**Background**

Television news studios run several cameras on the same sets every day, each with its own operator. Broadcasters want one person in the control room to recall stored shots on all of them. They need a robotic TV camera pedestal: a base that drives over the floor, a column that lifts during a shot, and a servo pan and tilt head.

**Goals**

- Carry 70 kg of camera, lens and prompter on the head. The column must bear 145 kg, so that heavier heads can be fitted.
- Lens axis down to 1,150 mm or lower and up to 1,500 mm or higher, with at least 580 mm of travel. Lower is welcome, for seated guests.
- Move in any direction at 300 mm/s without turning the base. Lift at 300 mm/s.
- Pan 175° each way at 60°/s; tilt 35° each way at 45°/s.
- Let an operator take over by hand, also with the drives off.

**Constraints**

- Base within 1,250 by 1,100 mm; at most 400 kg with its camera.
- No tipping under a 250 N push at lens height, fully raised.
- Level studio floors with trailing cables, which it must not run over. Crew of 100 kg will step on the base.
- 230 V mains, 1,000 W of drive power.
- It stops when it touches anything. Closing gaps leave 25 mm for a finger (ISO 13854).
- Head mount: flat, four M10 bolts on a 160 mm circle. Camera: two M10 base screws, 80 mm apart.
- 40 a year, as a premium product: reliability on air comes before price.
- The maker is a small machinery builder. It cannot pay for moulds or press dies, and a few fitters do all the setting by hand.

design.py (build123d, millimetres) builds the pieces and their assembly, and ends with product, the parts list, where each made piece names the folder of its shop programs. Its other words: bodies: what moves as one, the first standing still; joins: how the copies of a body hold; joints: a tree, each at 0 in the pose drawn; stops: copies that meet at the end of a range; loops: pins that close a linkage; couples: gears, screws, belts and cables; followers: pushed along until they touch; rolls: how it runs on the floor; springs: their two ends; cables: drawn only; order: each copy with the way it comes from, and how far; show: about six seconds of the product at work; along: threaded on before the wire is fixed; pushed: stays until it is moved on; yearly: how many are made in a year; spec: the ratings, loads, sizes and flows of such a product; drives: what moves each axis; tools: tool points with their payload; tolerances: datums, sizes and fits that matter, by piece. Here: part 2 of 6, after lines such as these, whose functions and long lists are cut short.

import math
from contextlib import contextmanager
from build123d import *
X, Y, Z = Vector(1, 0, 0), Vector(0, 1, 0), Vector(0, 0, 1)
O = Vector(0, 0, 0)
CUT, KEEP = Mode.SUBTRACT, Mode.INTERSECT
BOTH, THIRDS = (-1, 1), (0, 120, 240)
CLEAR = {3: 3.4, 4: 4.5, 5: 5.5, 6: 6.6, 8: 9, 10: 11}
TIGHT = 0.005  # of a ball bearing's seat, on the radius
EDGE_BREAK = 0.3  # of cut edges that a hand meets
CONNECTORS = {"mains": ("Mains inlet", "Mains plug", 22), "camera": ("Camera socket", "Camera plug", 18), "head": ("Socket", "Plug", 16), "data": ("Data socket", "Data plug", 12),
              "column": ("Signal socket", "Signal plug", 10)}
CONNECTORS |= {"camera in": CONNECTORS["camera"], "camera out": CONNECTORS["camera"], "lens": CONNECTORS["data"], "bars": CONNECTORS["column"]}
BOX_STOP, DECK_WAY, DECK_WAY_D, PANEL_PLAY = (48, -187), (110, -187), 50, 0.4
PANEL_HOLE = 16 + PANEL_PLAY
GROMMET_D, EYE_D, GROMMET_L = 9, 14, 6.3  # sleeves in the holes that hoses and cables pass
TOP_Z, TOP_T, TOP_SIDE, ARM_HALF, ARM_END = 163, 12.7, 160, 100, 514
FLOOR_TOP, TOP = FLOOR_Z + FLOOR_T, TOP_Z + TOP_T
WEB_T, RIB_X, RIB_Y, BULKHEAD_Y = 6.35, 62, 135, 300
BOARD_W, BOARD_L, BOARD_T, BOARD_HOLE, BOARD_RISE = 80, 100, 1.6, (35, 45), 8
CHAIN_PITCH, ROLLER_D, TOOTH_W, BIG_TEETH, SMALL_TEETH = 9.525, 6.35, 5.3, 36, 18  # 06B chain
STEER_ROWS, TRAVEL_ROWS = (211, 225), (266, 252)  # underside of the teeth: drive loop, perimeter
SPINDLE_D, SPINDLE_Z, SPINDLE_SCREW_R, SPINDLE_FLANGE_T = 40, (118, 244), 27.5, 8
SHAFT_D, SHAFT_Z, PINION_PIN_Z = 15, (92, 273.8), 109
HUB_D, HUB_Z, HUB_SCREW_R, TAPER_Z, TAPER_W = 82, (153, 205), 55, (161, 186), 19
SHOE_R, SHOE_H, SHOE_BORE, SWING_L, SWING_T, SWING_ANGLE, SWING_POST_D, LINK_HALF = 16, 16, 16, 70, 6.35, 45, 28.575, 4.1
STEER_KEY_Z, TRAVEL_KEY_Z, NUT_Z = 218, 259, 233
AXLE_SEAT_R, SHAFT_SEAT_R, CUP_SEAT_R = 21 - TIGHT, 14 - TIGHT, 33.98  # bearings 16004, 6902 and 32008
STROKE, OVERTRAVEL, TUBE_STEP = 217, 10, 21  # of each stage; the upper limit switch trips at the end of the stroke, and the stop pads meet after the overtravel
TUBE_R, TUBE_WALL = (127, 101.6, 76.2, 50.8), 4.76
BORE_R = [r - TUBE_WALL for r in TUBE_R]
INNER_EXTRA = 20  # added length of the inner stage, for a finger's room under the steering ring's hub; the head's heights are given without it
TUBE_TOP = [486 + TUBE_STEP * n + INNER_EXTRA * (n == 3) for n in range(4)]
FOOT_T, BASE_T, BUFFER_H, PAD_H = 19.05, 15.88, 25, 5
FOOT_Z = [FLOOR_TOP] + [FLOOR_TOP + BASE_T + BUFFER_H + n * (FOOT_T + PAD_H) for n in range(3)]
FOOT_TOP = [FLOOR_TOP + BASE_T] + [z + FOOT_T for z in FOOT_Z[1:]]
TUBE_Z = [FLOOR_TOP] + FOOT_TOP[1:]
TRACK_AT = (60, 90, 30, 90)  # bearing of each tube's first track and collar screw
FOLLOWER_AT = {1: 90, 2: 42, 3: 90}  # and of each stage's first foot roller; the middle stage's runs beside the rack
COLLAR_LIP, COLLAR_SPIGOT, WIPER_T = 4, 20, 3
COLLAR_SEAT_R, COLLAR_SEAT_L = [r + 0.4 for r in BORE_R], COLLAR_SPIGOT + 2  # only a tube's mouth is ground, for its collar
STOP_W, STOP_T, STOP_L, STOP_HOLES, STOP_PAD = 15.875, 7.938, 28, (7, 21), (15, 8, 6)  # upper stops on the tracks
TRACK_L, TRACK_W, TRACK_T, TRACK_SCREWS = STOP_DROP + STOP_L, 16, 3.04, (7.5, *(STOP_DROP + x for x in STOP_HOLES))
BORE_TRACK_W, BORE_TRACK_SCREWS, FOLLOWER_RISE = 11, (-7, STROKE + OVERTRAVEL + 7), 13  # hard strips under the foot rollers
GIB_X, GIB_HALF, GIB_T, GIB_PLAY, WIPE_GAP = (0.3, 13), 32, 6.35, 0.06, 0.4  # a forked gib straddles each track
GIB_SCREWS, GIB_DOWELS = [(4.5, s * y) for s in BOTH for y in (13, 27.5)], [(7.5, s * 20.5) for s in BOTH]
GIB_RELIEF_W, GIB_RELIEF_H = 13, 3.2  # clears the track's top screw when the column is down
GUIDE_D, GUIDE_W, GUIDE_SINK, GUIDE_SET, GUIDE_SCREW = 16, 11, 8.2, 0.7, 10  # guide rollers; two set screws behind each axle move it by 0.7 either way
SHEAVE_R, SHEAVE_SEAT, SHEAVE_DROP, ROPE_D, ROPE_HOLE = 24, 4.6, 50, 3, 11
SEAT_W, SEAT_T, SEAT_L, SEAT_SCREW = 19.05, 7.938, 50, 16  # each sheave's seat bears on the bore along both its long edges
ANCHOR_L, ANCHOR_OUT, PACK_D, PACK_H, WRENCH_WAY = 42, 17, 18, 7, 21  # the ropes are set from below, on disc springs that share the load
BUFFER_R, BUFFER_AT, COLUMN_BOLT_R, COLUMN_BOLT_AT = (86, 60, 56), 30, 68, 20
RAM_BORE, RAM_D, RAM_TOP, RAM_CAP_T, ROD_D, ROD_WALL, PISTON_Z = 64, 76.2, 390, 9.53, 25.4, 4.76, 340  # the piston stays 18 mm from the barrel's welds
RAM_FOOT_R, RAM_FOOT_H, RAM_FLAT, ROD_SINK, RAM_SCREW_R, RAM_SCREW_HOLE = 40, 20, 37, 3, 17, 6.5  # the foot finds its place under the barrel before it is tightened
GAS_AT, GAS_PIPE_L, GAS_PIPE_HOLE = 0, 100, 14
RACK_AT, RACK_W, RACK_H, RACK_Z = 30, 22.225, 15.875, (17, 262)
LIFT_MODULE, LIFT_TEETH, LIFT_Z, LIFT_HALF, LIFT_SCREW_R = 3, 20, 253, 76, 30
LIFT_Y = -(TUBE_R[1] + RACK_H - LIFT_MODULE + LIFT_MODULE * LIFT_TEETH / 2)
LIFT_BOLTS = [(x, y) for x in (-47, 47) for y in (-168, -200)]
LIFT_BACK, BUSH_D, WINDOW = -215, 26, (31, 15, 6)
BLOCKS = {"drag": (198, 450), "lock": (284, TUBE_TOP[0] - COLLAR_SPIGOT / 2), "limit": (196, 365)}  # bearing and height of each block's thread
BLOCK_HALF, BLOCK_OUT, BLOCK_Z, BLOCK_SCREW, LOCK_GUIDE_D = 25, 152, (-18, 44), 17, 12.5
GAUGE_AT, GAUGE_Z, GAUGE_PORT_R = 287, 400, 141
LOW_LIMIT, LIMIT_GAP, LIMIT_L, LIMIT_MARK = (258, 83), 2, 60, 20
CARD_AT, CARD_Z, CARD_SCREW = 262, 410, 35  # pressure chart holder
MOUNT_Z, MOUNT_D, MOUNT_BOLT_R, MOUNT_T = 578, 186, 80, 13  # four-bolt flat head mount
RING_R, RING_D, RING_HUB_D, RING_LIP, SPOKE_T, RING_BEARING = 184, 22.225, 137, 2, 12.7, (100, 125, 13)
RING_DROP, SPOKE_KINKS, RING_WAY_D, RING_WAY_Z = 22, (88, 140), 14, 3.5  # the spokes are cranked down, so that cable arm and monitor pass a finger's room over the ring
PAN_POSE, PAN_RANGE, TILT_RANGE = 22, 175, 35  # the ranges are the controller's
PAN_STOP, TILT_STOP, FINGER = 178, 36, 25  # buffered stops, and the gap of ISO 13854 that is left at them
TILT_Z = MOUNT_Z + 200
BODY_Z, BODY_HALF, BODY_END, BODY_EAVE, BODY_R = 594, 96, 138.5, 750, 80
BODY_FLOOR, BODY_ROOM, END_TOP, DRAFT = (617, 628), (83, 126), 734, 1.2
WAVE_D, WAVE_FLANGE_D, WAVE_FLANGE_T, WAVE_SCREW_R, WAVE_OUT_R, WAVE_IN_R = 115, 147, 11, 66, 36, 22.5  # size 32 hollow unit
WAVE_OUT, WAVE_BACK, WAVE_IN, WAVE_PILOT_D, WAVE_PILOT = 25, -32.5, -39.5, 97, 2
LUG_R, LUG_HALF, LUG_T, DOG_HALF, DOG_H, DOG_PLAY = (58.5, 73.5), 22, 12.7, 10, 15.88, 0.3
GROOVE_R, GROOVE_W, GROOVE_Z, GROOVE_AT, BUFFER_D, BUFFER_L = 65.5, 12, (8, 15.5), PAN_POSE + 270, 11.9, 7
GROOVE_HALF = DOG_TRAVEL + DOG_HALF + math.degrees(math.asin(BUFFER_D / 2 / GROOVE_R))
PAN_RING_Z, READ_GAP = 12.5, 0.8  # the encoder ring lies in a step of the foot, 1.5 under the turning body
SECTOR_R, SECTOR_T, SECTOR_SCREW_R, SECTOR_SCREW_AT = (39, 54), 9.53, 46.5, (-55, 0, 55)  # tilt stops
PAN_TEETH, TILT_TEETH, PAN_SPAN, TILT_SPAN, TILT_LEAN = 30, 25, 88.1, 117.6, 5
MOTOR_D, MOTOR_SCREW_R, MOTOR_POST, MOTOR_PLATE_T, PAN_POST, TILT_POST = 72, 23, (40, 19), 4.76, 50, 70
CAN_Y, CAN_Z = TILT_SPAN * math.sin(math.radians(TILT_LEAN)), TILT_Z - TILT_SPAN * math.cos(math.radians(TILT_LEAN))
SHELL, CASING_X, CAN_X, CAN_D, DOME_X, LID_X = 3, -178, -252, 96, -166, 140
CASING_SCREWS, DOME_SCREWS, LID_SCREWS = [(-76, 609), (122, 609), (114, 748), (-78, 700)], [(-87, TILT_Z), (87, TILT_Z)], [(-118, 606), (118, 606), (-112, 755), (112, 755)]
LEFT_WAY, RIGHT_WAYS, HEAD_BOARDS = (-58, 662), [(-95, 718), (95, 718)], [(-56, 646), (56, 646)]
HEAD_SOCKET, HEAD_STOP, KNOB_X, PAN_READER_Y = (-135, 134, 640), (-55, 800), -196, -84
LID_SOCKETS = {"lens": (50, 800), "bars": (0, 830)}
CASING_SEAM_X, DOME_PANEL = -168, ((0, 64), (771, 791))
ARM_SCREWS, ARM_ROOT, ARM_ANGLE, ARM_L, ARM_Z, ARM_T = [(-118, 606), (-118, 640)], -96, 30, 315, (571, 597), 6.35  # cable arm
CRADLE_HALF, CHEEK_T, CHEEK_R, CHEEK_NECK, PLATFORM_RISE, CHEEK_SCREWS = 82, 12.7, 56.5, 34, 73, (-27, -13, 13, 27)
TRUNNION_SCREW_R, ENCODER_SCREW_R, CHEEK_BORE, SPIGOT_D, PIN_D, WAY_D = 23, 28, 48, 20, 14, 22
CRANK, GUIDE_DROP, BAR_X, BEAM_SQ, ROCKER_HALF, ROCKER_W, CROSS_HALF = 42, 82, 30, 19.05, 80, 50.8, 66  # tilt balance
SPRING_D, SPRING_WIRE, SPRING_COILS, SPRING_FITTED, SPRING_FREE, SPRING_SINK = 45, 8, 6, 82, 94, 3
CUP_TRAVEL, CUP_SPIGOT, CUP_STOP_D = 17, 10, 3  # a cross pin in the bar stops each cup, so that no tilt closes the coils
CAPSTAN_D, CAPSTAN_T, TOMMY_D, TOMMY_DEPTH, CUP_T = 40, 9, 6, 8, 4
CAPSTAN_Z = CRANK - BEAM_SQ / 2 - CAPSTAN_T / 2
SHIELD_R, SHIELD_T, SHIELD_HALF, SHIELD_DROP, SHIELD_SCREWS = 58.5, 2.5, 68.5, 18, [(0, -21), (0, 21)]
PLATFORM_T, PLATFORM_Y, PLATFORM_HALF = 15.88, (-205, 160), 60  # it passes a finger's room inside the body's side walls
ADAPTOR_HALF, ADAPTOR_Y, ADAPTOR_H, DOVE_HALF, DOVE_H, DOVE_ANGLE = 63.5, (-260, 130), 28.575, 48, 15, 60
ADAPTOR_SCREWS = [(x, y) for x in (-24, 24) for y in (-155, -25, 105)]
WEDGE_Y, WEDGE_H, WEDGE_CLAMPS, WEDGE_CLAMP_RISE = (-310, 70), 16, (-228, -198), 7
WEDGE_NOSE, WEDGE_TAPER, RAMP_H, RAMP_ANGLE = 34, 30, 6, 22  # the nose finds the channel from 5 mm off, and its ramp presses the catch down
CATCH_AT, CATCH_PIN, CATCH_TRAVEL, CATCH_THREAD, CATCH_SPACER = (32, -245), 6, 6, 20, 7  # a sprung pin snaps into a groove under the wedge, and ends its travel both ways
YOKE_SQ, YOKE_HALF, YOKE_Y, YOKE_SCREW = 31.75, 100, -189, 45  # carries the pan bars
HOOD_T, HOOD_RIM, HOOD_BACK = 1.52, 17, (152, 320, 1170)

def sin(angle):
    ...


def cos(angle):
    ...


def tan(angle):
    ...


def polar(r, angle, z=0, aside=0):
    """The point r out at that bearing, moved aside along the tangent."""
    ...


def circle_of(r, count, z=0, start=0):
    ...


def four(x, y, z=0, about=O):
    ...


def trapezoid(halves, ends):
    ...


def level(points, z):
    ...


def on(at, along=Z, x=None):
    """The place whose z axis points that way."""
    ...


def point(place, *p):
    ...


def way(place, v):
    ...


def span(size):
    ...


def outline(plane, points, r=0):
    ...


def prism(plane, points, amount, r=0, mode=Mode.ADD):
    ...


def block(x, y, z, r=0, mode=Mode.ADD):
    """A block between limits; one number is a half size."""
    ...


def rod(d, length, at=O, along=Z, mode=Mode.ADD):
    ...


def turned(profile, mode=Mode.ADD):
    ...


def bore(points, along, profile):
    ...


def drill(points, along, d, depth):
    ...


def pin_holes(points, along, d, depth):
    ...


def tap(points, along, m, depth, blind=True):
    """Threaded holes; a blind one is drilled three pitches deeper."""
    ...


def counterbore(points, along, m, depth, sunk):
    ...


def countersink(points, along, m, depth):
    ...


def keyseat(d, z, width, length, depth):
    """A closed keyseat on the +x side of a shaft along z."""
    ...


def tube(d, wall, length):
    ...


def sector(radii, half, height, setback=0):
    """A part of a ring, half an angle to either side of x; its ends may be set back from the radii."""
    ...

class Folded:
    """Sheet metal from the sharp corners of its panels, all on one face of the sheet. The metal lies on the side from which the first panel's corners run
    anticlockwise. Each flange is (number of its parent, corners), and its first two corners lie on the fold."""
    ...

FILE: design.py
DRIVE_SHAFT = [(0, SHAFT_Z[0]), (SHAFT_D / 2, SHAFT_Z[0], 0.5), (SHAFT_D / 2, SPINDLE_Z[0] + 7), (9, SPINDLE_Z[0] + 7), (9, SPINDLE_Z[1] - 7), (SHAFT_D / 2, SPINDLE_Z[1] - 7), (SHAFT_D / 2, SHAFT_Z[1], 0.5), (0, SHAFT_Z[1])]


def make_drive_shaft():
    with BuildPart() as shaft:
        turned(DRIVE_SHAFT)
        keyseat(SHAFT_D, TRAVEL_KEY_Z, 5, 22, 3)
        drill([(-SHAFT_D / 2, 0, PINION_PIN_Z)], X, 4, SHAFT_D)
        tap([Z * SHAFT_Z[1]], -Z, 6, 12)
    return shaft.part


HUB = [(CUP_SEAT_R, HUB_Z[0], 0.8), (HUB_SCREW_R + 10, HUB_Z[0], 0.5), (HUB_SCREW_R + 10, TOP_Z), (HUB_D / 2, TOP_Z), (HUB_D / 2, HUB_Z[1], 1), (CUP_SEAT_R, HUB_Z[1], 0.8), (CUP_SEAT_R, TAPER_Z[1]),
       (31, TAPER_Z[1]), (31, TAPER_Z[0] + TAPER_W), (CUP_SEAT_R, TAPER_Z[0] + TAPER_W)]


def make_steering_hub():
    with BuildPart() as hub:
        turned(HUB)
        tap(circle_of(HUB_SCREW_R, 4, HUB_Z[0], 45), Z, 8, TOP_Z - HUB_Z[0], blind=False)
    return hub.part


def swing_post(rows):
    height = round(rows[1] + TOOTH_W / 2 - SHOE_H / 2 - SWING_T - TOP, 1)
    return [(CLEAR[8] / 2, 0), (SWING_POST_D / 2, 0, 0.5), (SWING_POST_D / 2, height, 0.5), (CLEAR[8] / 2, height)]


def make_steering_chain_post():
    with BuildPart() as post:
        turned(swing_post(STEER_ROWS))
    return post.part


def make_travel_chain_post():
    with BuildPart() as post:
        turned(swing_post(TRAVEL_ROWS))
    return post.part


def make_chain_arm():
    with BuildPart() as arm:
        with BuildSketch():
            with Locations((SWING_L / 2, 0)):
                SlotCenterToCenter(SWING_L, 26)
        extrude(amount=SWING_T)
        drill([O], Z, CLEAR[8], SWING_T)
        tap([X * SWING_L], Z, 8, SWING_T, blind=False)
    return arm.part


CHAIN_SHOE = [(SHOE_BORE / 2 + 0.1, 0, 0.4), (SHOE_R + 6, 0, 0.4), (SHOE_R + 6, 3, 0.8), (SHOE_R, 3), (SHOE_R, SHOE_H, 0.5), (SHOE_BORE / 2 + 0.1, SHOE_H, 0.4)]
SHOE_SLEEVE_L = SHOE_H + 0.5


def make_chain_shoe():
    """Its flange carries the flat-lying chain."""
    with BuildPart() as shoe:
        turned(CHAIN_SHOE)
    return shoe.part


# ---- Column

def bearings_of(n):
    return [TRACK_AT[n] + a for a in THIRDS]


def followers_of(n):
    return [FOLLOWER_AT[n] + a for a in THIRDS] if n in FOLLOWER_AT else []


def chord_r(n, width):
    """How far out a flat strip of that width lies in tube n's bore."""
    return math.sqrt(BORE_R[n] ** 2 - (width / 2) ** 2)


def sheave_r(n):
    return chord_r(n, SEAT_W) - SEAT_T - SHEAVE_SEAT


def rope_points(n, side, z=0):
    """Where the ropes over stage n's sheaves come down: side 1 to the anchor, -1 to the stage that they lift."""
    return [polar(sheave_r(n), a, z, side * SHEAVE_R) for a in bearings_of(n)]


def wall_hole(n, angle, z, d, aside=0):
    drill([polar(TUBE_R[n], angle, z - TUBE_Z[n], aside)], polar(-1, angle), d, 2 * TUBE_WALL)


def stage_tube(n):
    sunk = lambda a, m, heights: countersink([polar(TUBE_R[n], a, z - TUBE_Z[n]) for z in heights], polar(-1, a), m, 2 * TUBE_WALL)
    with BuildPart() as stage:
        add(tube(2 * TUBE_R[n], TUBE_WALL, TUBE_TOP[n] - TUBE_Z[n]))
        if n < 3:
            drill([Z * (TUBE_TOP[n] - TUBE_Z[n])], -Z, 2 * COLLAR_SEAT_R[n], COLLAR_SEAT_L)
        for a in bearings_of(n):
            wall_hole(n, a, TUBE_TOP[n] - TRACK_SCREWS[0], CLEAR[6])
            for drop in TRACK_SCREWS[1:] if n else ():
                wall_hole(n, a, TUBE_TOP[n] - drop - INNER_EXTRA * (n == 3), 6)
            if n in (1, 2):
                sunk(a, 6, [TUBE_TOP[n] - SHEAVE_DROP + s * SEAT_SCREW for s in BOTH])
        for a in followers_of(n + 1):
            sunk(a, 4, [FOOT_Z[n + 1] + FOLLOWER_RISE + rise for rise in BORE_TRACK_SCREWS])
        for a in bearings_of(n + 1) if n < 3 else ():
            for s in BOTH:
                wall_hole(n, a, TUBE_TOP[n] + COLLAR_LIP - GUIDE_SINK, CLEAR[4], s * GUIDE_SCREW)
    return stage.part


def make_column_tube():
    with BuildPart() as column:
        add(stage_tube(0))
        prism(Plane(on(polar(TUBE_R[0], RACK_AT, LIFT_Z - TUBE_Z[0]), polar(-1, RACK_AT), Z)), trapezoid(WINDOW[:1] * 2, span(WINDOW[1])), 10, WINDOW[2], CUT)  # the pinion's window
        for a, z in BLOCKS.values():
            wall_hole(0, a, z, 13)
        for a, z in (*BLOCKS.values(), (GAUGE_AT, GAUGE_Z - 22)):
            for s in BOTH:
                wall_hole(0, a, z, 5, s * BLOCK_SCREW)
        for s in BOTH:
            wall_hole(0, CARD_AT, CARD_Z + s * CARD_SCREW, 3)
        wall_hole(0, *LOW_LIMIT, 12)
        wall_hole(0, GAS_AT, FOOT_TOP[0] + RAM_FOOT_H / 2, GAS_PIPE_HOLE)
    return column.part


def make_outer_stage():
    with BuildPart() as stage:
        add(stage_tube(1))
        wall_hole(1, *BLOCKS["lock"], 13)  # six turns of the lock put its stud through here
        wall_hole(1, BLOCKS["limit"][0], BLOCKS["limit"][1] - STROKE - OVERTRAVEL / 2, LIMIT_MARK)  # lies before the upper limit switch all through the overtravel
    return stage.part


def make_middle_stage():
    return stage_tube(2)


def make_inner_stage():
    with BuildPart() as stage:
        add(stage_tube(3))
        for a in bearings_of(2):
            wall_hole(3, a, TUBE_TOP[3] - TRACK_SCREWS[0], CLEAR[6])
    return stage.part


def rack_notch(gap, z):
    prism(Plane.XY.offset(z[0]), [polar(r, RACK_AT, 0, s * (RACK_W / 2 + 1.5)) for r, s in ((TUBE_R[1] - gap, -1), (130, -1), (130, 1), (TUBE_R[1] - gap, 1))], z[1] - z[0], mode=CUT)


def make_column_base():
    with BuildPart() as base:
        rod(2 * BORE_R[0] - 0.4, BASE_T)
        rack_notch(2, (0, BASE_T))
        tap(circle_of(COLUMN_BOLT_R, 6, 0, COLUMN_BOLT_AT), Z, 10, BASE_T, blind=False)
        tap(circle_of(BUFFER_R[0], 3, 0, BUFFER_AT), Z, 6, BASE_T, blind=False)
        drill(rope_points(1, 1), Z, CLEAR[6], BASE_T)
        drill(rope_points(2, 1), Z, WRENCH_WAY, BASE_T)
        drill(circle_of(RAM_SCREW_R, 3, 0, GAS_AT + 60), Z, RAM_SCREW_HOLE, BASE_T)
    return base.part


def follower_r(n):
    return chord_r(n - 1, BORE_TRACK_W) - TRACK_T - GUIDE_D / 2 - 0.03


def stage_foot(n):
    with BuildPart() as foot:
        rod(2 * BORE_R[n - 1] - 3, FOOT_T)
        drill([O], Z, RAM_BORE + 4 if n == 1 else RAM_D + 7, FOOT_T)
        for a in followers_of(n):
            prism(Plane.XY, [polar(r, a, 0, t) for r, t in ((TUBE_R[n] + 1, -130), (130, -130), (130, 6.5), (TUBE_R[n] + 1, 6.5))], FOOT_T, 2, CUT)
            tap([polar(follower_r(n), a, FOLLOWER_RISE, 6.5)], polar(1, a + 90), 6, 10)
        if n == 1:
            rack_notch(0.2, (0, FOOT_T))
            drill(rope_points(2, 1), Z, CLEAR[6], FOOT_T)
            drill(rope_points(1, 1), Z, ROPE_HOLE, FOOT_T)
        else:
            tap(rope_points(n - 1, -1), Z, 6, FOOT_T, blind=False)
            drill(rope_points(2, 1) + (rope_points(1, 1) if n == 2 else []), Z, ROPE_HOLE if n == 2 else 16, FOOT_T)
    return foot.part


def make_outer_foot():
    return stage_foot(1)


def make_middle_foot():
    return stage_foot(2)


def make_inner_foot():
    return stage_foot(3)


def collar_profile(n):
    inner, spigot = TUBE_R[n + 1] + 1, COLLAR_SEAT_R[n] - 0.1
    return [(inner, -COLLAR_SPIGOT), (spigot, -COLLAR_SPIGOT, 1), (spigot, 0), (TUBE_R[n], 0), (TUBE_R[n], COLLAR_LIP, 0.5), (inner, COLLAR_LIP)]


def roller_r(n):
    return TUBE_R[n + 1] + TRACK_T + GUIDE_D / 2 + 0.02


def wiper_screws(n, z):
    return circle_of(TUBE_R[n + 1] + 12, 3, z, TRACK_AT[n + 1] + 45)


def gib_places(n, z):
    return [Rot(0, 0, a) * Pos(TUBE_R[n + 1], 0, z) for a in bearings_of(n + 1)]


def gib_screws(n, z):
    return [point(gib, *p) for gib in gib_places(n, z) for p in GIB_SCREWS]


def gib_dowels(n, z):
    return [point(gib, *p) for gib in gib_places(n, z) for p in GIB_DOWELS]


def pocket(angle, radial, half, z, r):
    prism(Plane.XY.offset(z[0]), [polar(radial[k], angle, 0, s * half) for k, s in ((0, -1), (1, -1), (1, 1), (0, 1))], z[1] - z[0], r, CUT)


def collar_pockets(n):
    """Name: bearings, radial limits, half width, depth and corner radius."""
    inner, through, tracks = TUBE_R[n + 1], COLLAR_SPIGOT + COLLAR_LIP, bearings_of(n + 1)
    rack = {"rack notch": ([RACK_AT], (inner - 8, inner + RACK_H + 1.5), RACK_W / 2 + 2, through, 3.5)} if n == 0 else {}
    return rack | {"track notch": (tracks, (inner - 8, inner + TRACK_T + 1), TRACK_W / 2 + 1.5, through, 3.5),
                   "roller pocket": (tracks, (inner - 8, inner + 22), GUIDE_W / 2 + 0.7, GUIDE_D + 1, 3.5),
                   "axle seat": (tracks, (roller_r(n) - 2.5 - GUIDE_SET, roller_r(n) + 2.5 + GUIDE_SET), 14.5, GUIDE_SINK + 2.5, 2.4)}


def guide_collar(n):
    with BuildPart() as ring:
        turned(collar_profile(n))
        for angles, limits, half, depth, r in collar_pockets(n).values():
            for a in angles:
                pocket(a, limits, half, (COLLAR_LIP - depth, COLLAR_LIP), r)
        for a in bearings_of(n):
            tap([polar(COLLAR_SEAT_R[n], a, -TRACK_SCREWS[0])], polar(-1, a), 6, 13)
        tap(wiper_screws(n, COLLAR_LIP), -Z, 3, 6.5)
        tap(gib_screws(n, COLLAR_LIP), -Z, 4, 7.5)
        pin_holes(gib_dowels(n, COLLAR_LIP), -Z, 4, 8)
        for a in bearings_of(n + 1):
            tap([polar(COLLAR_SEAT_R[n], a, COLLAR_LIP - GUIDE_SINK, s * GUIDE_SCREW) for s in BOTH], polar(-1, a), 4, COLLAR_SEAT_R[n] - roller_r(n), blind=False)
    return ring.part


def make_column_collar():
    a, z = BLOCKS["lock"]
    with BuildPart() as ring:
        add(guide_collar(0))
        for aside, d in ((0, LOCK_GUIDE_D), (-BLOCK_SCREW, CLEAR[5]), (BLOCK_SCREW, CLEAR[5])):  # bears the lock's stud; clears the tips of its block's screws
            drill([polar(TUBE_R[0], a, z - TUBE_TOP[0], aside)], polar(-1, a), d, 30)
    return ring.part


def make_outer_collar():
    return guide_collar(1)


def make_middle_collar():
    return guide_collar(2)


def wiper(n):
    """Wipes the tube between the gibs, and closes the rollers' pockets."""
    with BuildPart() as ring:
        add(tube(2 * TUBE_R[n] - 2, TUBE_R[n] - TUBE_R[n + 1] - 1 - WIPE_GAP, WIPER_T))
        for a in bearings_of(n + 1):
            pocket(a, (TUBE_R[n + 1] - 12, TUBE_R[n + 1] + GIB_X[1] + 0.6), GIB_HALF + 0.8, (0, WIPER_T), 0)
        drill(wiper_screws(n, 0), Z, CLEAR[3], WIPER_T)
    return ring.part


def make_column_wiper():
    return wiper(0)


def make_outer_wiper():
    return wiper(1)


def make_middle_wiper():
    return wiper(2)


def make_gib():
    """Passes the pan torque down the column, and scrapes its track. Its fork alone sets the play. In its wide holes it is centred on the track; then it is reamed with the collar and dowelled."""
    with BuildPart() as gib:
        block(GIB_X, GIB_HALF, GIB_T / 2)
        block((0, TRACK_T + WIPE_GAP), (TRACK_W + GIB_PLAY) / 2, GIB_T / 2, mode=CUT)
        block(GIB_X, GIB_RELIEF_W / 2, (GIB_T / 2 - GIB_RELIEF_H, GIB_T / 2), mode=CUT)
        drill(level(GIB_SCREWS, GIB_T / 2), -Z, 5, GIB_T)
        drill(level(GIB_DOWELS, GIB_T / 2), -Z, 4, GIB_T)
    return gib.part


def make_track(stock=0, extra=0):
    top, *low = TRACK_SCREWS
    with BuildPart() as strip:
        block((0, TRACK_L + extra), TRACK_W / 2 + stock, (0, TRACK_T), 1)
        drill([X * x for x in (top, *(x + extra for x in low))], Z, CLEAR[6], TRACK_T)
    return strip.part


def make_inner_track(stock=0):
    return make_track(stock, INNER_EXTRA)


def make_bore_track():
    low, high = BORE_TRACK_SCREWS
    with BuildPart() as strip:
        block((-high - 6, 6 - low), BORE_TRACK_W / 2, (-TRACK_T, 0), 1)
        tap([X * -rise for rise in BORE_TRACK_SCREWS], -Z, 4, TRACK_T, blind=False)
    return strip.part


def make_stop_block():
    with BuildPart() as stop:
        block((0, STOP_L), STOP_W / 2, (0, STOP_T))
        drill([X * x for x in STOP_HOLES], Z, CLEAR[6], STOP_T)
    return stop.part


def make_sheave_seat():
    with BuildPart() as seat:
        block(SEAT_L / 2, SEAT_W / 2, (0, SEAT_T))
        tap([X * s * SEAT_SCREW for s in BOTH], Z, 6, SEAT_T, blind=False)
        tap([O], Z, 10, SEAT_T, blind=False)  # M10 x 1
    return seat.part


RAM_FOOT = [(0, 0), (RAM_FOOT_R, 0, 0.5), (RAM_FOOT_R, RAM_FOOT_H, 0.5), (0, RAM_FOOT_H)]
PISTON = [(ROD_D / 2 + 0.05, 0, 0.5), (RAM_BORE / 2 - 0.08, 0, 0.5), (RAM_BORE / 2 - 0.08, 25, 1), (4.5, 25), (4.5, 15), (ROD_D / 2 + 0.05, 15)]
PISTON_GROOVE = (29.1, 15, 20)  # root radius and flanks, for an O-ring 57 x 3.5
RAM_LEAD, RAM_LEAD_ANGLE, RAM_LEAD_R = 4, 18, 2  # the barrel's lead-in for that ring, to ISO 3601-2: length, angle, and the blend into the bore
RAM_MOUTH, RAM_L = RAM_BORE + 2 * RAM_LEAD * tan(RAM_LEAD_ANGLE), RAM_TOP - FOOT_TOP[1]
RAM_BARREL = [(RAM_BORE / 2, RAM_LEAD), (RAM_MOUTH / 2, 0), (RAM_D / 2, 0), (RAM_D / 2, RAM_L), (RAM_MOUTH / 2, RAM_L), (RAM_BORE / 2, RAM_L - RAM_LEAD)]
ROD_L = PISTON_Z + 15 - FOOT_TOP[0] - RAM_FOOT_H + ROD_SINK


def make_ram_foot():
    with BuildPart() as foot:
        turned(RAM_FOOT)
        block((RAM_FLAT, RAM_FOOT_R), 20, (0, RAM_FOOT_H), mode=CUT)
        drill([Z * RAM_FOOT_H], -Z, ROD_D + 0.1, ROD_SINK)
        drill([Z * RAM_FOOT_H], -Z, 7, RAM_FOOT_H / 2)
        bore([(RAM_FLAT, 0, RAM_FOOT_H / 2)], -X, [(0, 0), (5, 0), (5, 10), (4.5, 10), (4.5, RAM_FLAT + 4), (0, RAM_FLAT + 4 + 4.5 * tan(31))])  # M10 x 1 gas port
        tap(circle_of(RAM_SCREW_R, 3, 0, 60), Z, 5, 11)
    return foot.part


def make_ram_rod():
    return tube(ROD_D, ROD_WALL, ROD_L)


def make_ram_piston():
    root, low, high = PISTON_GROOVE
    with BuildPart() as piston:
        turned(PISTON)
        turned([(root, low), (RAM_BORE, low), (RAM_BORE, high), (root, high)], CUT)
    return piston.part


def make_ram_barrel():
    """Both ends are alike, so that it can be welded in either way up."""
    with BuildPart() as barrel:
        turned(RAM_BARREL)
        fillet(barrel.edges().filter_by(GeomType.CIRCLE).group_by(SortBy.RADIUS)[0], RAM_LEAD_R)
    return barrel.part


def make_ram_cap():
    with BuildPart() as cap:
        rod(RAM_D - 5, RAM_CAP_T)
    return cap.part


RACK_GAPS, BACKLASH = range(-25, 2), 0.1


def make_lift_rack():
    """Its teeth point along x; the origin lies on the pitch line, in the gap that the pinion fills when the column is down."""
    m, pitch = LIFT_MODULE, math.pi * LIFT_MODULE
    half = lambda x: pitch / 4 + BACKLASH / 2 + x * tan(20)
    low, high = (z - LIFT_Z for z in RACK_Z)
    teeth = [(x, k * pitch + s * half(x)) for k in RACK_GAPS for x, s in ((m + 1, -1), (-1.25 * m, -1), (-1.25 * m, 1), (m + 1, 1))]
    with BuildPart() as rack:
        block((m - RACK_H, m), RACK_W / 2, (low, high))
        prism(Plane.XZ.offset(-RACK_W / 2), [(2 * m, teeth[0][1]), *teeth, (2 * m, teeth[-1][1])], RACK_W, mode=CUT)
    return rack.part


LIFT_TIP, LIFT_FACE, LIFT_KEY_Z = LIFT_MODULE * (LIFT_TEETH / 2 + 1), 12, -104
LIFT_PINION = [(0, -129), (9.98, -129, 0.5), (9.98, 0.5 - LIFT_HALF), (12.5, 0.5 - LIFT_HALF), (12.5, -LIFT_FACE), (LIFT_TIP, -LIFT_FACE), (LIFT_TIP, LIFT_FACE), (12.5, LIFT_FACE),
               (12.5, LIFT_HALF - 3.5), (9.98, LIFT_HALF - 3.5), (9.98, LIFT_HALF + 10, 0.5), (0, LIFT_HALF + 10)]


def make_lift_pinion():
    pitch_r = LIFT_MODULE * LIFT_TEETH / 2
    base, root = pitch_r * cos(20), pitch_r - 1.25 * LIFT_MODULE
    roll = lambda r: math.degrees(math.tan(math.acos(base / r)) - math.acos(base / r))
    gap = lambda r: 90 / LIFT_TEETH + math.degrees(BACKLASH / 2 / pitch_r) + roll(r) - roll(pitch_r)
    radii = (base + 0.01, pitch_r, LIFT_TIP + 0.5)
    with BuildPart() as pinion:
        turned(LIFT_PINION)
        with BuildSketch(mode=Mode.PRIVATE) as space:
            with BuildLine():
                left, right = ([polar(r, s * gap(r)) for r in radii] for s in BOTH)
                ThreePointArc(*left)
                ThreePointArc(*right)
                Line(left[-1], right[-1])
                Polyline(left[0], polar(root, -gap(radii[0])), polar(root, gap(radii[0])), right[0])
            make_face()
        with BuildSketch():
            with PolarLocations(0, LIFT_TEETH, 180 / LIFT_TEETH):
                add(space.sketch)
        extrude(amount=LIFT_FACE, both=True, mode=CUT)
        keyseat(20, LIFT_KEY_Z, 6, 45, 3.5)
    return pinion.part


def lift_bracket_sheet():
    x, rise = LIFT_HALF + WEB_T, LIFT_Z - TOP
    cheek = [(LIFT_BACK, 0), (-130, 0), (-130, 35), (LIFT_Y + 38, 55), (LIFT_Y + 38, rise + 38), (LIFT_Y - 38, rise + 38), (LIFT_BACK, 55)]
    return Folded(WEB_T, 11, [(-x, LIFT_BACK, 0), (x, LIFT_BACK, 0), (x, -130, 0), (-x, -130, 0)], *[(0, [(s * x, y, z) for y, z in cheek]) for s in BOTH])


LIFT_SCREWS = [Vector(-LIFT_HALF, LIFT_Y + p.X, LIFT_Z - TOP + p.Y) for p in circle_of(LIFT_SCREW_R, 4, 0, 45)]


def make_lift_bracket():
    with BuildPart() as bracket:
        lift_bracket_sheet().fold()
        with BuildSketch():
            with Locations(*LIFT_BOLTS):
                SlotOverall(13, CLEAR[8], rotation=90)  # sets the mesh
        extrude(amount=WEB_T, mode=CUT)
        drill([(-LIFT_HALF, LIFT_Y, LIFT_Z - TOP)], -X, 40.3, WEB_T)
        block((-LIFT_HALF - WEB_T, -LIFT_HALF), (LIFT_Y - 13, LIFT_Y + 13), (LIFT_Z - TOP, LIFT_Z), mode=CUT)  # lets the pinion shaft in
        drill([(LIFT_HALF, LIFT_Y, LIFT_Z - TOP)], X, BUSH_D, WEB_T)
        drill(LIFT_SCREWS, -X, CLEAR[6], WEB_T)
    return bracket.part


def saddle(z, screw_z):
    """A block that sits on the column's skin, with its two screws."""
    with BuildPart() as seat:
        block((110, BLOCK_OUT), BLOCK_HALF, z, 4)
        drill([Z * z[0]], Z, 2 * TUBE_R[0], z[1] - z[0])
        counterbore([(BLOCK_OUT, s * BLOCK_SCREW, screw_z) for s in BOTH], -X, 5, 30, 11)
    return seat.part


def make_column_block():
    with BuildPart() as seat:
        add(saddle(BLOCK_Z, 0))
        tap([X * BLOCK_OUT], -X, 12, 30, blind=False)  # M12 x 1
    return seat.part


GAUGE_RISE, VALVE_RISE, GAUGE_HALF = 5, (-8, 18), 30


def make_gauge_block():
    port = lambda deep: [(0, 0), (5, 0), (5, 8), (4.5, 8), (4.5, deep), (0, deep + 4.5 * tan(31))]
    with BuildPart() as manifold:
        add(saddle((-GAUGE_HALF, GAUGE_HALF), -22))
        bore([(GAUGE_PORT_R, 0, -GAUGE_HALF)], Z, port(GAUGE_HALF + VALVE_RISE[1] + 5))  # M10 x 1 ports: hose, gauge, fill valve, relief valve
        bore([(BLOCK_OUT, 0, GAUGE_RISE)], -X, port(17))
        for s in BOTH:
            bore([(GAUGE_PORT_R, s * BLOCK_HALF, VALVE_RISE[s > 0])], Y * -s, port(BLOCK_HALF + 6))
    return manifold.part


def make_chart_holder():
    with BuildPart() as frame:
        block(CARD_SCREW + 7, 12, (0, TRACK_T), 4)
        block(CARD_SCREW - 8, 6, (0, TRACK_T), 2, CUT)
        drill([X * s * CARD_SCREW for s in BOTH], Z, CLEAR[3], TRACK_T)
    return frame.part


NECK, FLANGE_Z = RING_BEARING[2], MOUNT_Z + INNER_EXTRA - MOUNT_T - TUBE_TOP[3]
HEAD_PLATE = [(20, -COLLAR_SPIGOT, 0.5), (BORE_R[3] - 0.1, -COLLAR_SPIGOT, 1), (BORE_R[3] - 0.1, 0), (RING_BEARING[0] / 2 + TIGHT, 0, 0.5), (RING_BEARING[0] / 2 + TIGHT, NECK), (53, NECK), (53, FLANGE_Z),
              (MOUNT_D / 2, FLANGE_Z), (MOUNT_D / 2, FLANGE_Z + MOUNT_T, 1), (20, FLANGE_Z + MOUNT_T, 0.5)]


def make_head_plate():
    with BuildPart() as plate:
        turned(HEAD_PLATE)
        countersink(circle_of(MOUNT_BOLT_R, 4, FLANGE_Z, 45), Z, 10, MOUNT_T)
        for a in bearings_of(2) + bearings_of(3):
            tap([polar(BORE_R[3], a, -TRACK_SCREWS[0])], polar(-1, a), 6, 12.5)
        drill([(RING_BEARING[0] / 2 + 1, 0, RING_WAY_Z)], -X, RING_WAY_D, 36)  # passes the ring encoder's plug, and is open to the seat's lower edge for its lead
    return plate.part


RING_SEAT_R = RING_BEARING[1] / 2 + 0.02
RING_HUB = [(RING_SEAT_R, 0, 0.5), (RING_HUB_D / 2, 0, 0.5), (RING_HUB_D / 2, NECK + RING_LIP, 0.5), (RING_SEAT_R - 3, NECK + RING_LIP), (RING_SEAT_R - 3, NECK), (RING_SEAT_R, NECK)]
RING_WALL = 2


def make_ring_hub():
    with BuildPart() as hub:
        turned(RING_HUB)
    return hub.part


def make_ring_spoke():
    (inner, outer), high, low = SPOKE_KINKS, SPOKE_T / 2 - RING_DROP, -SPOKE_T / 2 - RING_DROP
    root, top = RING_HUB_D / 2, NECK + RING_LIP
    with BuildPart() as spoke:
        prism(Plane.XY.offset(-SPOKE_T / 2), [(root, 0), (inner - 4, 0), (outer - 5, low), (RING_R, low), (RING_R, high), (outer, high), (inner, top), (root, top)], SPOKE_T)
        drill([(RING_R, -RING_DROP, -SPOKE_T / 2)], Z, RING_D + 0.2, SPOKE_T)
    return spoke.part


def make_steering_ring():
    """The butt weld that closes the hoop is left out"""
    with BuildPart() as ring:
        Torus(RING_R, RING_D / 2)
        Torus(RING_R, RING_D / 2 - RING_WALL, mode=CUT)
    return ring.part


# ---- Head

HEAD_SEAT = Pos(0, 0, INNER_EXTRA)
HEAD = HEAD_SEAT * Rot(0, 0, PAN_POSE)
PAN_WAVE = on((0, 0, BODY_Z + WAVE_OUT), -Z, Y)
TILT_WAVE = on((-CRADLE_HALF - WAVE_OUT, 0, TILT_Z), X, Y)
PAN_SEAT = BODY_Z + WAVE_OUT
PAN_MOTOR = on((0, PAN_SPAN, BODY_FLOOR[1] + PAN_POST), Z, X)  # on the motor plate's inner face
TILT_MOTOR = on((-BODY_HALF - TILT_POST, CAN_Y, CAN_Z), -X, Y)
HEAD_BOARD_PLACES = [on((BODY_HALF + BOARD_RISE, y, z), X, Z) for y, z in HEAD_BOARDS]
END_WALL = Pos(0, BODY_END, BODY_Z) * Rot(DRAFT, 0, 0)
SHROUD_SCREWS = [point(END_WALL, s * 60, 0, END_TOP - BODY_Z - 12) for s in BOTH]
ENDS = (Rot(0, 0, 0), Rot(0, 0, 180))
STOP_PLACE = on((LID_X, *HEAD_STOP), X, Y)
LID_PLACES = {name: on((LID_X, *p), X, Y) for name, p in LID_SOCKETS.items()}
HEAD_FOOT = [(15.925, 0, 0.5), (MOUNT_D / 2, 0, 1), (MOUNT_D / 2, PAN_RING_Z, 1), (80.4, PAN_RING_Z), (80.4, 14), (75, 14), (75, GROOVE_Z[1]), (48, GROOVE_Z[1]), (48, BODY_Z - MOUNT_Z), (25, BODY_Z - MOUNT_Z),
             (25, 14), (15.925, 14)]
LINER_D, LINER_WALL, LINER_L = 31.75, 1.5, 95


def make_head_foot():
    with BuildPart() as foot:
        turned(HEAD_FOOT)
        tap(circle_of(MOUNT_BOLT_R, 4, 0, 45), Z, 10, 14, blind=False)
        counterbore(circle_of(WAVE_OUT_R, 12, 0, PAN_POSE), Z, 5, BODY_Z - MOUNT_Z, 6)
        with BuildSketch(Plane.XY.offset(GROOVE_Z[0])):
            SlotArc(Edge.make_three_point_arc(*[polar(GROOVE_R, GROOVE_AT + s * GROOVE_HALF) for s in (-1, 0, 1)]), GROOVE_W)
        extrude(amount=GROOVE_Z[1] - GROOVE_Z[0], mode=CUT)
    return foot.part


LUG_SCREWS = [polar(WAVE_SCREW_R, s * 15, LUG_T) for s in BOTH]


def make_pan_stop_lug():
    with BuildPart() as lug:
        add(sector(LUG_R, LUG_HALF, LUG_T))
        countersink(LUG_SCREWS, -Z, 5, LUG_T)
    return lug.part


def make_pan_stop_shoe():
    return sector([GROOVE_R + s * (GROOVE_W / 2 - DOG_PLAY) for s in BOTH], DOG_HALF, DOG_H)


def make_cable_liner():
    """Keeps the ring encoder's lead off the pan reducer's spinning bore"""
    return tube(LINER_D, LINER_WALL, LINER_L)


def gable(x, inset=0):
    """The outline of the body's side walls: drafted ends, and slopes that run into a round top."""
    low, eave, r = BODY_END - inset, BODY_END - (BODY_EAVE - BODY_Z) * tan(DRAFT) - inset, BODY_R - inset
    corner = Vector(eave, BODY_EAVE - TILT_Z - 0.4 * inset)
    touch = polar(r, math.degrees(math.atan2(corner.Y, corner.X) + math.acos(r / corner.length)))
    right = [(touch.X, TILT_Z + touch.Y), (eave, TILT_Z + corner.Y), (low, BODY_Z + inset)]
    with BuildSketch(Plane.YZ.offset(x)) as wall:
        with BuildLine():
            Polyline(*right, *[(-y, z) for y, z in right[::-1]])
            ThreePointArc(right[0], (0, TILT_Z + r), (-touch.X, right[0][1]))
        make_face()
    return wall.sketch

def body_casting(cored=True, stock=3):
    """The head's body as cast, with stock on its side faces; a core forms these, and the room under its floor."""
    top = TILT_Z + BODY_R + 1
    with BuildPart() as body:
        extrude(gable(0), amount=BODY_HALF + (stock if cored else 40), both=True)
        prism(Plane.XZ.offset(-150), trapezoid((BODY_HALF + 36, BODY_HALF + 26), (BODY_Z, top)), 300, mode=KEEP)
        for z, reach in ((BODY_FLOOR[1], top - BODY_FLOOR[1]), (BODY_FLOOR[0], BODY_Z - BODY_FLOOR[0] - 1))[:1 + cored]:
            with BuildPart(mode=CUT) as room:
                with BuildSketch(Plane.XY.offset(z)):
                    Rectangle(2 * BODY_ROOM[0], 2 * BODY_ROOM[1])
                extrude(amount=reach, taper=-DRAFT)
                fillet(room.edges().filter_by(lambda edge: abs(edge.center().Z - z - reach) > 1), 4)
        gate = [BODY_ROOM[0] + (z - BODY_FLOOR[1]) * tan(DRAFT) for z in (END_TOP, top)]
        prism(Plane.XZ.offset(-150), trapezoid(gate, (END_TOP, top)), 300, mode=CUT)  # the end walls stop under the shrouds
        for s in BOTH:  # pads for the balance guide's pins
            pad = lambda z: [(s * (x + (z - BODY_FLOOR[1]) * tan(DRAFT)), y) for y, x in trapezoid((13, 31), (ROCKER_HALF, ROCKER_HALF + 10))]
            loft([outline(Plane.XY.offset(z), pad(z)) for z in (BODY_FLOOR[1] - 1, TILT_Z - GUIDE_DROP + 12)], ruled=True)
    return body.part


def make_head_body():
    wall, ring = 16, circle_of(WAVE_SCREW_R, 12, 0, 15)
    with BuildPart() as body:
        add(body_casting())
        block(BODY_HALF, 150, (BODY_Z, 900), mode=KEEP)
        drill([Z * BODY_Z], Z, WAVE_FLANGE_D + 3, PAN_SEAT - BODY_Z)
        drill([Z * BODY_Z], Z, WAVE_D, 40)
        tap([p + Z * PAN_SEAT for p in ring], Z, 5, 12, blind=False)
        tap(four(*MOTOR_POST, BODY_FLOOR[0], Y * PAN_SPAN), Z, 4, 12, blind=False)
        tap([(0, PAN_READER_Y, BODY_FLOOR[0])], Z, 12, 12, blind=False)
        for s, covers, ways in ((-1, CASING_SCREWS + DOME_SCREWS, [LEFT_WAY]), (1, LID_SCREWS, RIGHT_WAYS)):
            face = lambda points: [(s * BODY_HALF, y, z) for y, z in points]
            drill(face([(0, TILT_Z)]), X * -s, WAVE_D, wall)
            drill(face([(0, TILT_Z - GUIDE_DROP)]), X * -s, PIN_D, wall)
            drill(face(ways), X * -s, WAY_D, wall)
            tap(face([(p.X, TILT_Z + p.Y) for p in (ring if s < 0 else ring[::2])]), X * -s, 5, wall, blind=False)
            tap(face(covers), X * -s, 4, wall, blind=False)
        tap([(-BODY_HALF, y, z) for y, z in ARM_SCREWS], X, 6, wall, blind=False)
        tap([point(TILT_MOTOR, p) for p in four(*MOTOR_POST, -TILT_POST)], X, 4, wall, blind=False)
        tap([point(place, p) for place in HEAD_BOARD_PLACES for p in four(*BOARD_HOLE, -BOARD_RISE)], -X, 3, 7)
        for end in ENDS:
            tap([point(end, p) for p in SHROUD_SCREWS], way(end * END_WALL, -Y), 4, 12, blind=False)
    return body.part


def shroud_sheet():
    """Its roof lies a finger's room under the platform at the tilt stop."""
    height = lambda y: TILT_Z + (PLATFORM_RISE - FINGER - HOOD_T - y * sin(TILT_STOP)) / cos(TILT_STOP)
    low, eave = (point(END_WALL, 0, 0, z) for z in (END_TOP - BODY_Z - 22, (height(BODY_END) - BODY_Z) / (cos(DRAFT) - sin(DRAFT) * tan(TILT_STOP))))
    half = BODY_ROOM[0] + 1
    return Folded(HOOD_T, 2, [low + X * half, low - X * half, eave - X * half, eave + X * half],
                  (0, [(x, y, height(y)) for x, y in trapezoid((half, half), (eave.Y, SHIELD_R))]))


def make_head_shroud():
    with BuildPart() as shroud:
        shroud_sheet().fold()
        drill([p - Y for p in SHROUD_SCREWS], way(END_WALL, Y), CLEAR[4], HOOD_T + 2)
    return shroud.part


def make_motor_plate():
    """Its slots tension the belt"""
    with BuildPart() as plate:
        block(MOTOR_POST[0] + 7.5, MOTOR_POST[1] + 10, (0, MOTOR_PLATE_T), 6)
        drill([O], Z, 24.3, MOTOR_PLATE_T)
        drill(circle_of(MOTOR_SCREW_R, 4, 0, 45), Z, CLEAR[4], MOTOR_PLATE_T)
        with BuildSketch():
            with Locations(*four(*MOTOR_POST)):
                SlotOverall(7, 4.8, rotation=90)
        extrude(amount=MOTOR_PLATE_T, mode=CUT)
    return plate.part


CASING = [(-88, 598), (134, 598), (134, 766), (102, 766), (90, 745), (-62, 745), (-88, 722)]


def cover_bosses(points, x, along):
    """Screw pillars from a cover's outer face down to the body's wall."""
    depth = abs(x) - BODY_HALF
    rod(12, depth - 1, [Vector(x, y, z) + along for y, z in points], along)
    counterbore([(x, y, z) for y, z in points], along, 4, depth, depth - 5)


def casing_side(x, inset):
    with BuildSketch(Plane.YZ.offset(x)) as side:
        Polygon(*CASING, align=None)
        if inset:
            offset(amount=-inset, kind=Kind.INTERSECTION)
        fillet(side.vertices(), 14 - inset)
    return side.sketch


def casing_form(inset):
    with BuildPart() as form:
        extrude(casing_side(-BODY_HALF, inset), amount=CASING_X + BODY_HALF + inset)
        fillet(form.edges().group_by(Axis.X)[0], 8 - inset)
        rod(CAN_D - 2 * inset, CASING_X - CAN_X, (CASING_X + inset, CAN_Y, CAN_Z), -X)
        fillet(form.edges().group_by(Axis.X)[0], 6 - inset)
    return form.part


def make_drive_casing():
    """Covers the tilt belt, with the round can over its motor."""
    crown = Vector(KNOB_X, CAN_Y, CAN_Z + CAN_D / 2)
    with BuildPart() as casing:
        add(casing_form(0))
        add(casing_form(SHELL), mode=CUT)
        block((DOME_X + SHELL, -BODY_HALF), 72, (725, 770), mode=CUT)
        extrude(casing_side(CASING_SEAM_X, -1) - casing_side(CASING_SEAM_X, 0.8), amount=1.2, mode=CUT)  # the seam of its lid
        cover_bosses(CASING_SCREWS, CASING_X, X)
        rod(22, 9, crown - Z * 4)
        prism(Plane(crown - Z * 4), circle_of(6.6 / cos(30), 6), 4, mode=CUT)  # holds the brake release's nut
        drill([HEAD_SOCKET], -Y, PANEL_HOLE, SHELL)
        drill([crown + Z * 5], -Z, 8.4, 9)
    return casing.part


def dome_form(inset):
    r = BODY_R - inset
    with BuildPart() as form:
        with BuildSketch(Plane.YZ.offset(-BODY_HALF)):
            with Locations((0, TILT_Z - 50)):
                SlotCenterToCenter(100, 2 * r, rotation=90)
        extrude(amount=DOME_X + BODY_HALF + inset)
        fillet(form.edges().group_by(Axis.X)[0], 12 - inset)
    return form.part


def make_tilt_dome():
    with BuildPart() as dome:
        add(dome_form(0))
        prism(Plane.YZ.offset(-BODY_HALF), [(-93, TILT_Z - 7), (93, TILT_Z - 7), (93, TILT_Z + 7), (-93, TILT_Z + 7)], -5, 5)
        add(dome_form(SHELL), mode=CUT)
        prism(Plane.YZ, [(y, z + 0.5) for y, z in CASING[3:]] + [(-100, 500), (100, 500)], CASING_X, mode=CUT)
        drill([(-BODY_HALF, y, z) for y, z in DOME_SCREWS], -X, CLEAR[4], 5)
        (back, front), (low, high) = DOME_PANEL
        prism(Plane.YZ.offset(DOME_X), [(back, low), (front, low), (front, high), (back, high)], -1, 2)  # type plate
    return dome.part


def make_amplifier_cover():
    """On the head's far side"""
    with BuildPart() as cover:
        extrude(gable(BODY_HALF), amount=LID_X - BODY_HALF, dir=X)
        fillet(cover.edges().group_by(Axis.X)[-1], 5)
        extrude(gable(BODY_HALF, SHELL), amount=LID_X - BODY_HALF - SHELL, dir=X, mode=CUT)
        cover_bosses(LID_SCREWS, LID_X, -X)
        drill([STOP_PLACE.position], -X, PANEL_HOLE, SHELL)
        for name, (y, z) in LID_SOCKETS.items():
            drill([(LID_X, y, z)], -X, CONNECTORS[name][2] + PANEL_PLAY, SHELL)
        with BuildSketch(Plane.YZ.offset(LID_X)):
            with Locations(*HEAD_BOARDS):
                with GridLocations(1, 10, 1, 6):
                    SlotOverall(70, 3)  # vents
        extrude(amount=-SHELL, mode=CUT)
    return cover.part


ARM = Pos(-BODY_HALF, ARM_ROOT) * Rot(0, 0, ARM_ANGLE)
ARM_EYES = [Vector(0, ARM_L - back, sum(ARM_Z) / 2) for back in (14, 34)]


def cable_arm_sheet():
    (low, high), x = ARM_Z, -BODY_HALF
    root = [(x, y, z) for y, z in ((ARM_ROOT, low), (-134, low), (-134, 652), (-108, 652), (-108, high), (ARM_ROOT, high))]
    return Folded(ARM_T, 8, root, (0, [point(ARM, 0, y, z) for y, z in ((0, low), (0, high), (ARM_L, high), (ARM_L, low))]))


def make_cable_arm(edge=EDGE_BREAK):
    sheet = cable_arm_sheet()
    with BuildPart() as arm:
        sheet.fold()
        sheet.break_edges(arm, edge)
        drill([(-BODY_HALF, y, z) for y, z in ARM_SCREWS], -X, CLEAR[6], ARM_T)
        drill([point(ARM, eye + X) for eye in ARM_EYES], way(ARM, -X), EYE_D, ARM_T + 2)
    return arm.part


OUTPUT_SCREWS = [p for p in circle_of(WAVE_OUT_R, 12) if p.Y < WAVE_OUT_R - 1]  # the crank pin stands in for the twelfth


def cheek(pilot=0):
    with BuildPart() as plate:
        rod(2 * CHEEK_R, CHEEK_T + pilot, Z * -pilot)
        block(CHEEK_NECK, (0, PLATFORM_RISE), (-pilot, CHEEK_T))
        fillet(plate.edges().filter_by(Axis.Z).filter_by_position(Axis.Y, 1, CHEEK_R), 10)
        drill([(0, CRANK, -pilot)], Z, PIN_D, CHEEK_T + pilot)
        tap([(x, PLATFORM_RISE, CHEEK_T / 2) for x in CHEEK_SCREWS], -Y, 5, 11.5)
        pin_holes([(0, PLATFORM_RISE, CHEEK_T / 2)], -Y, 6, 10)
    return plate.part


def sector_screws(angle, z):
    return [polar(SECTOR_SCREW_R, angle + a, z) for a in SECTOR_SCREW_AT]


def make_tilt_stop():
    """One turns with the idle cheek, and one, with a pad on each end, stands on the bearing cap."""
    with BuildPart() as stop:
        add(sector(SECTOR_R, 90 - TILT_STOP / 2, SECTOR_T, STOP_PAD[2] / 2))
        countersink(sector_screws(0, SECTOR_T), -Z, 5, SECTOR_T)
    return stop.part


def make_drive_cheek():
    with BuildPart() as plate:
        add(cheek(WAVE_PILOT))
        drill([O], -Z, WAVE_PILOT_D, WAVE_PILOT)  # centres it on the reducer's output
        drill([O], Z, CHEEK_BORE, CHEEK_T)
        counterbore([p + Z * CHEEK_T for p in OUTPUT_SCREWS], -Z, 5, CHEEK_T, 5.5)
    return plate.part


def make_idle_cheek():
    with BuildPart() as plate:
        add(cheek())
        drill([O], Z, SPIGOT_D, CHEEK_T)
        tap(circle_of(TRUNNION_SCREW_R, 4, 0, 45) + sector_screws(-90, 0), Z, 5, CHEEK_T, blind=False)
    return plate.part


TRUNNION = [(0, -5), (SPIGOT_D / 2 - 0.02, -5, 0.5), (SPIGOT_D / 2 - 0.02, 0), (CRANK - 4, 0), (CRANK - 4, 6, 0.5), (15.5, 6), (15.5, 14), (12.5, 14), (12.5, 26, 0.5), (4.98, 26), (4.98, 40, 0.5), (0, 40)]
CAP_FLOAT = 0.5  # the cap finds the reducer's axis on the trunnion, and is tightened before the springs are
BEARING_CAP = [(23.5 - TIGHT, -2, 0.5), (WAVE_D / 2 - CAP_FLOAT, -2, 0.5), (WAVE_D / 2 - CAP_FLOAT, 0), (WAVE_FLANGE_D / 2, 0), (WAVE_FLANGE_D / 2, 8, 0.5), (34, 8), (34, 14, 0.5), (20.5, 14), (20.5, 12), (23.5 - TIGHT, 12)]
PIVOT_PIN = [(0, 0), (PIN_D / 2 + 0.015, 0, 0.3), (PIN_D / 2 + 0.015, 15.7, 0.5), (4.98, 15.7), (4.98, 29, 0.5), (0, 29)]
CUP_STOP = GUIDE_DROP + CRANK + SPRING_SINK - SPRING_FREE + CUP_TRAVEL + CUP_SPIGOT + CUP_STOP_D / 2  # from the bar's top
BAR_L, BAR_THREAD, BAR_PITCH, BAR_PIN = 145, (BEAM_SQ + CAPSTAN_T, CUP_STOP - CUP_STOP_D / 2 - 1), 1.5, BEAM_SQ + CAPSTAN_T / 2
BALANCE_BAR = [(0, -BAR_L), (4.98, -BAR_L, 1), (4.98, -BAR_THREAD[1]), (6, 1 - BAR_THREAD[1]), (6, -BAR_THREAD[0]), (5.98, -BAR_THREAD[0]), (5.98, 0, 1), (0, 0)]
CUP_SPIGOT_R = SPRING_D / 2 - SPRING_WIRE - 0.5
SPRING_CUP = [(6, -CUP_SPIGOT), (CUP_SPIGOT_R, -CUP_SPIGOT, 1), (CUP_SPIGOT_R, 0), (SPRING_D / 2, 0), (SPRING_D / 2, CUP_T, 0.5), (6, CUP_T)]
CAPSTAN = [(6, -CAPSTAN_T / 2, 0.5), (CAPSTAN_D / 2, -CAPSTAN_T / 2, 0.5), (CAPSTAN_D / 2, CAPSTAN_T / 2 - 0.5, 0.3), (9, CAPSTAN_T / 2 - 0.5), (9, CAPSTAN_T / 2), (6, CAPSTAN_T / 2, 0.5)]


def make_trunnion():
    """Its flange keeps the crank pin in; the reducer keeps the one in the drive cheek."""
    with BuildPart() as stub:
        turned(TRUNNION)
        drill(circle_of(TRUNNION_SCREW_R, 4, 0, 45), Z, CLEAR[5], 6)
    return stub.part


def make_bearing_cap():
    with BuildPart() as cap:
        turned(BEARING_CAP)
        drill(circle_of(WAVE_SCREW_R, 6, 0, 15), Z, 5 + 2 * CAP_FLOAT, 8)
        tap(sector_screws(90, -2), Z, 5, 10, blind=False)
        tap(circle_of(ENCODER_SCREW_R, 2, 14), -Z, 3, 7)
    return cap.part


def make_pivot_pin():
    with BuildPart() as pin:
        turned(PIVOT_PIN)
    return pin.part


def make_balance_guide():
    with BuildPart() as guide:
        block(ROCKER_HALF, ROCKER_W / 2, BEAM_SQ / 2)
        for s in BOTH:
            drill([(s * BAR_X, 0, BEAM_SQ / 2)], -Z, SPRING_D + 1, SPRING_SINK)
            drill([(s * BAR_X, 0, BEAM_SQ / 2)], -Z, 12, BEAM_SQ)
            drill([X * s * ROCKER_HALF], X * -s, 12, 17)
    return guide.part


def make_cross_member():
    with BuildPart() as member:
        block(CROSS_HALF, BEAM_SQ / 2, BEAM_SQ / 2)
        for s in BOTH:
            drill([(s * BAR_X, 0, BEAM_SQ / 2)], -Z, 12, BEAM_SQ)
            drill([X * s * CROSS_HALF], X * -s, 12, 17)
            tap([(s * BAR_X, -BEAM_SQ / 2, 0)], Y, 4, BEAM_SQ / 2, blind=False)
    return member.part


def make_balance_bar():
    with BuildPart() as bar:
        turned(BALANCE_BAR)
        drill([(0, -6, -BAR_PIN)], Y, TOMMY_D, 12)
        drill([(0, -6, -CUP_STOP)], Y, CUP_STOP_D, 12)
    return bar.part


def make_balance_capstan():
    """Pinned to its bar, it bears on the cross member. A tommy bar turns it through the shield's slot, with the camera on."""
    with BuildPart() as capstan:
        turned(CAPSTAN)
        for p in [p for p in circle_of(CAPSTAN_D / 2, 8) if abs(p.X) > 1]:
            pin_holes([p], -p, TOMMY_D, TOMMY_DEPTH)
        drill([Y * -CAPSTAN_D / 2], Y, TOMMY_D, CAPSTAN_D)  # the pin leaves both ends of its hole for the tommy bar
    return capstan.part


def make_spring_cup():
    with BuildPart() as cup:
        turned(SPRING_CUP)  # the bar's nut, M12 x 1.5; its friction on the spring keeps it from turning
    return cup.part


def make_balance_spring():
    """Drawn as the room that its coils take"""
    return tube(SPRING_D, SPRING_WIRE, SPRING_FITTED)


PLATFORM_SCREWS = [(s * (CRADLE_HALF - CHEEK_T / 2), y) for s in BOTH for y in CHEEK_SCREWS]
PLATFORM_DOWELS = [(s * (CRADLE_HALF - CHEEK_T / 2), 0) for s in BOTH]
YOKE_SCREWS = [(s * YOKE_SCREW, YOKE_Y) for s in BOTH]


def make_tilt_platform():
    with BuildPart() as plate:
        block(PLATFORM_HALF, PLATFORM_Y, (0, PLATFORM_T), 12)
        block(CRADLE_HALF, CHEEK_NECK, (0, PLATFORM_T), 2)
        drill(level(PLATFORM_DOWELS, 0), Z, 6, PLATFORM_T)
        counterbore(level(PLATFORM_SCREWS, PLATFORM_T), -Z, 5, PLATFORM_T, 5.5)
        counterbore(level(YOKE_SCREWS, PLATFORM_T), -Z, 8, PLATFORM_T, 8.5)
        tap(level(ADAPTOR_SCREWS, 0), Z, 8, PLATFORM_T, blind=False)
        tap(level(SHIELD_SCREWS, 0), Z, 4, 8.5)
    return plate.part


def make_cradle_shield():
    """Turns under the shrouds' edges, and keeps hands from the springs and the pan belt at every tilt."""
    with BuildPart() as shield:
        rod(2 * SHIELD_R, 2 * SHIELD_HALF, X * -SHIELD_HALF, X)
        block(8, 28, (30, PLATFORM_RISE), 4)
        drill([X * -SHIELD_HALF], X, 2 * (SHIELD_R - SHIELD_T), 2 * SHIELD_HALF)
        split(bisect_by=Plane.XY.offset(-SHIELD_DROP))
        with BuildSketch(Plane.XZ):
            with Locations(*[(s * BAR_X, CAPSTAN_Z) for s in BOTH]):
                SlotOverall(52, TOMMY_D + 1)
        extrude(amount=SHIELD_R, mode=CUT)
        counterbore(level(SHIELD_SCREWS, PLATFORM_RISE - 25), Z, 4, 25, 20)
    return shield.part


def dovetail(half, z, height):
    return [(-half, z), (half, z), (half - height / tan(DOVE_ANGLE), z + height), (height / tan(DOVE_ANGLE) - half, z + height)]


def make_wedge_adaptor():
    floor = ADAPTOR_H - DOVE_H
    with BuildPart() as adaptor:
        block(ADAPTOR_HALF, ADAPTOR_Y, (0, ADAPTOR_H))
        prism(Plane.XZ.offset(-ADAPTOR_Y[1]), dovetail(DOVE_HALF, floor, DOVE_H), ADAPTOR_Y[1] - ADAPTOR_Y[0], mode=CUT)
        counterbore(level(ADAPTOR_SCREWS, floor), -Z, 8, floor, 8.5)
        tap([CATCH_AT], Z, 12, floor, blind=False)  # M12 x 1.5
        tap([(-ADAPTOR_HALF, y, floor + WEDGE_CLAMP_RISE) for y in WEDGE_CLAMPS], X, 8, 25, blind=False)
    return adaptor.part


WEDGE_HALF = DOVE_HALF - 0.1
WEDGE_SIDE = [(WEDGE_NOSE, WEDGE_Y[0]), (WEDGE_HALF - 0.6, WEDGE_Y[0] + WEDGE_TAPER), (WEDGE_HALF - 0.6, WEDGE_Y[1])]
WEDGE_PLAN = WEDGE_SIDE + [(-x, y) for x, y in WEDGE_SIDE[::-1]]
HEAD_WAY_D = 18  # clears a camera screw's head
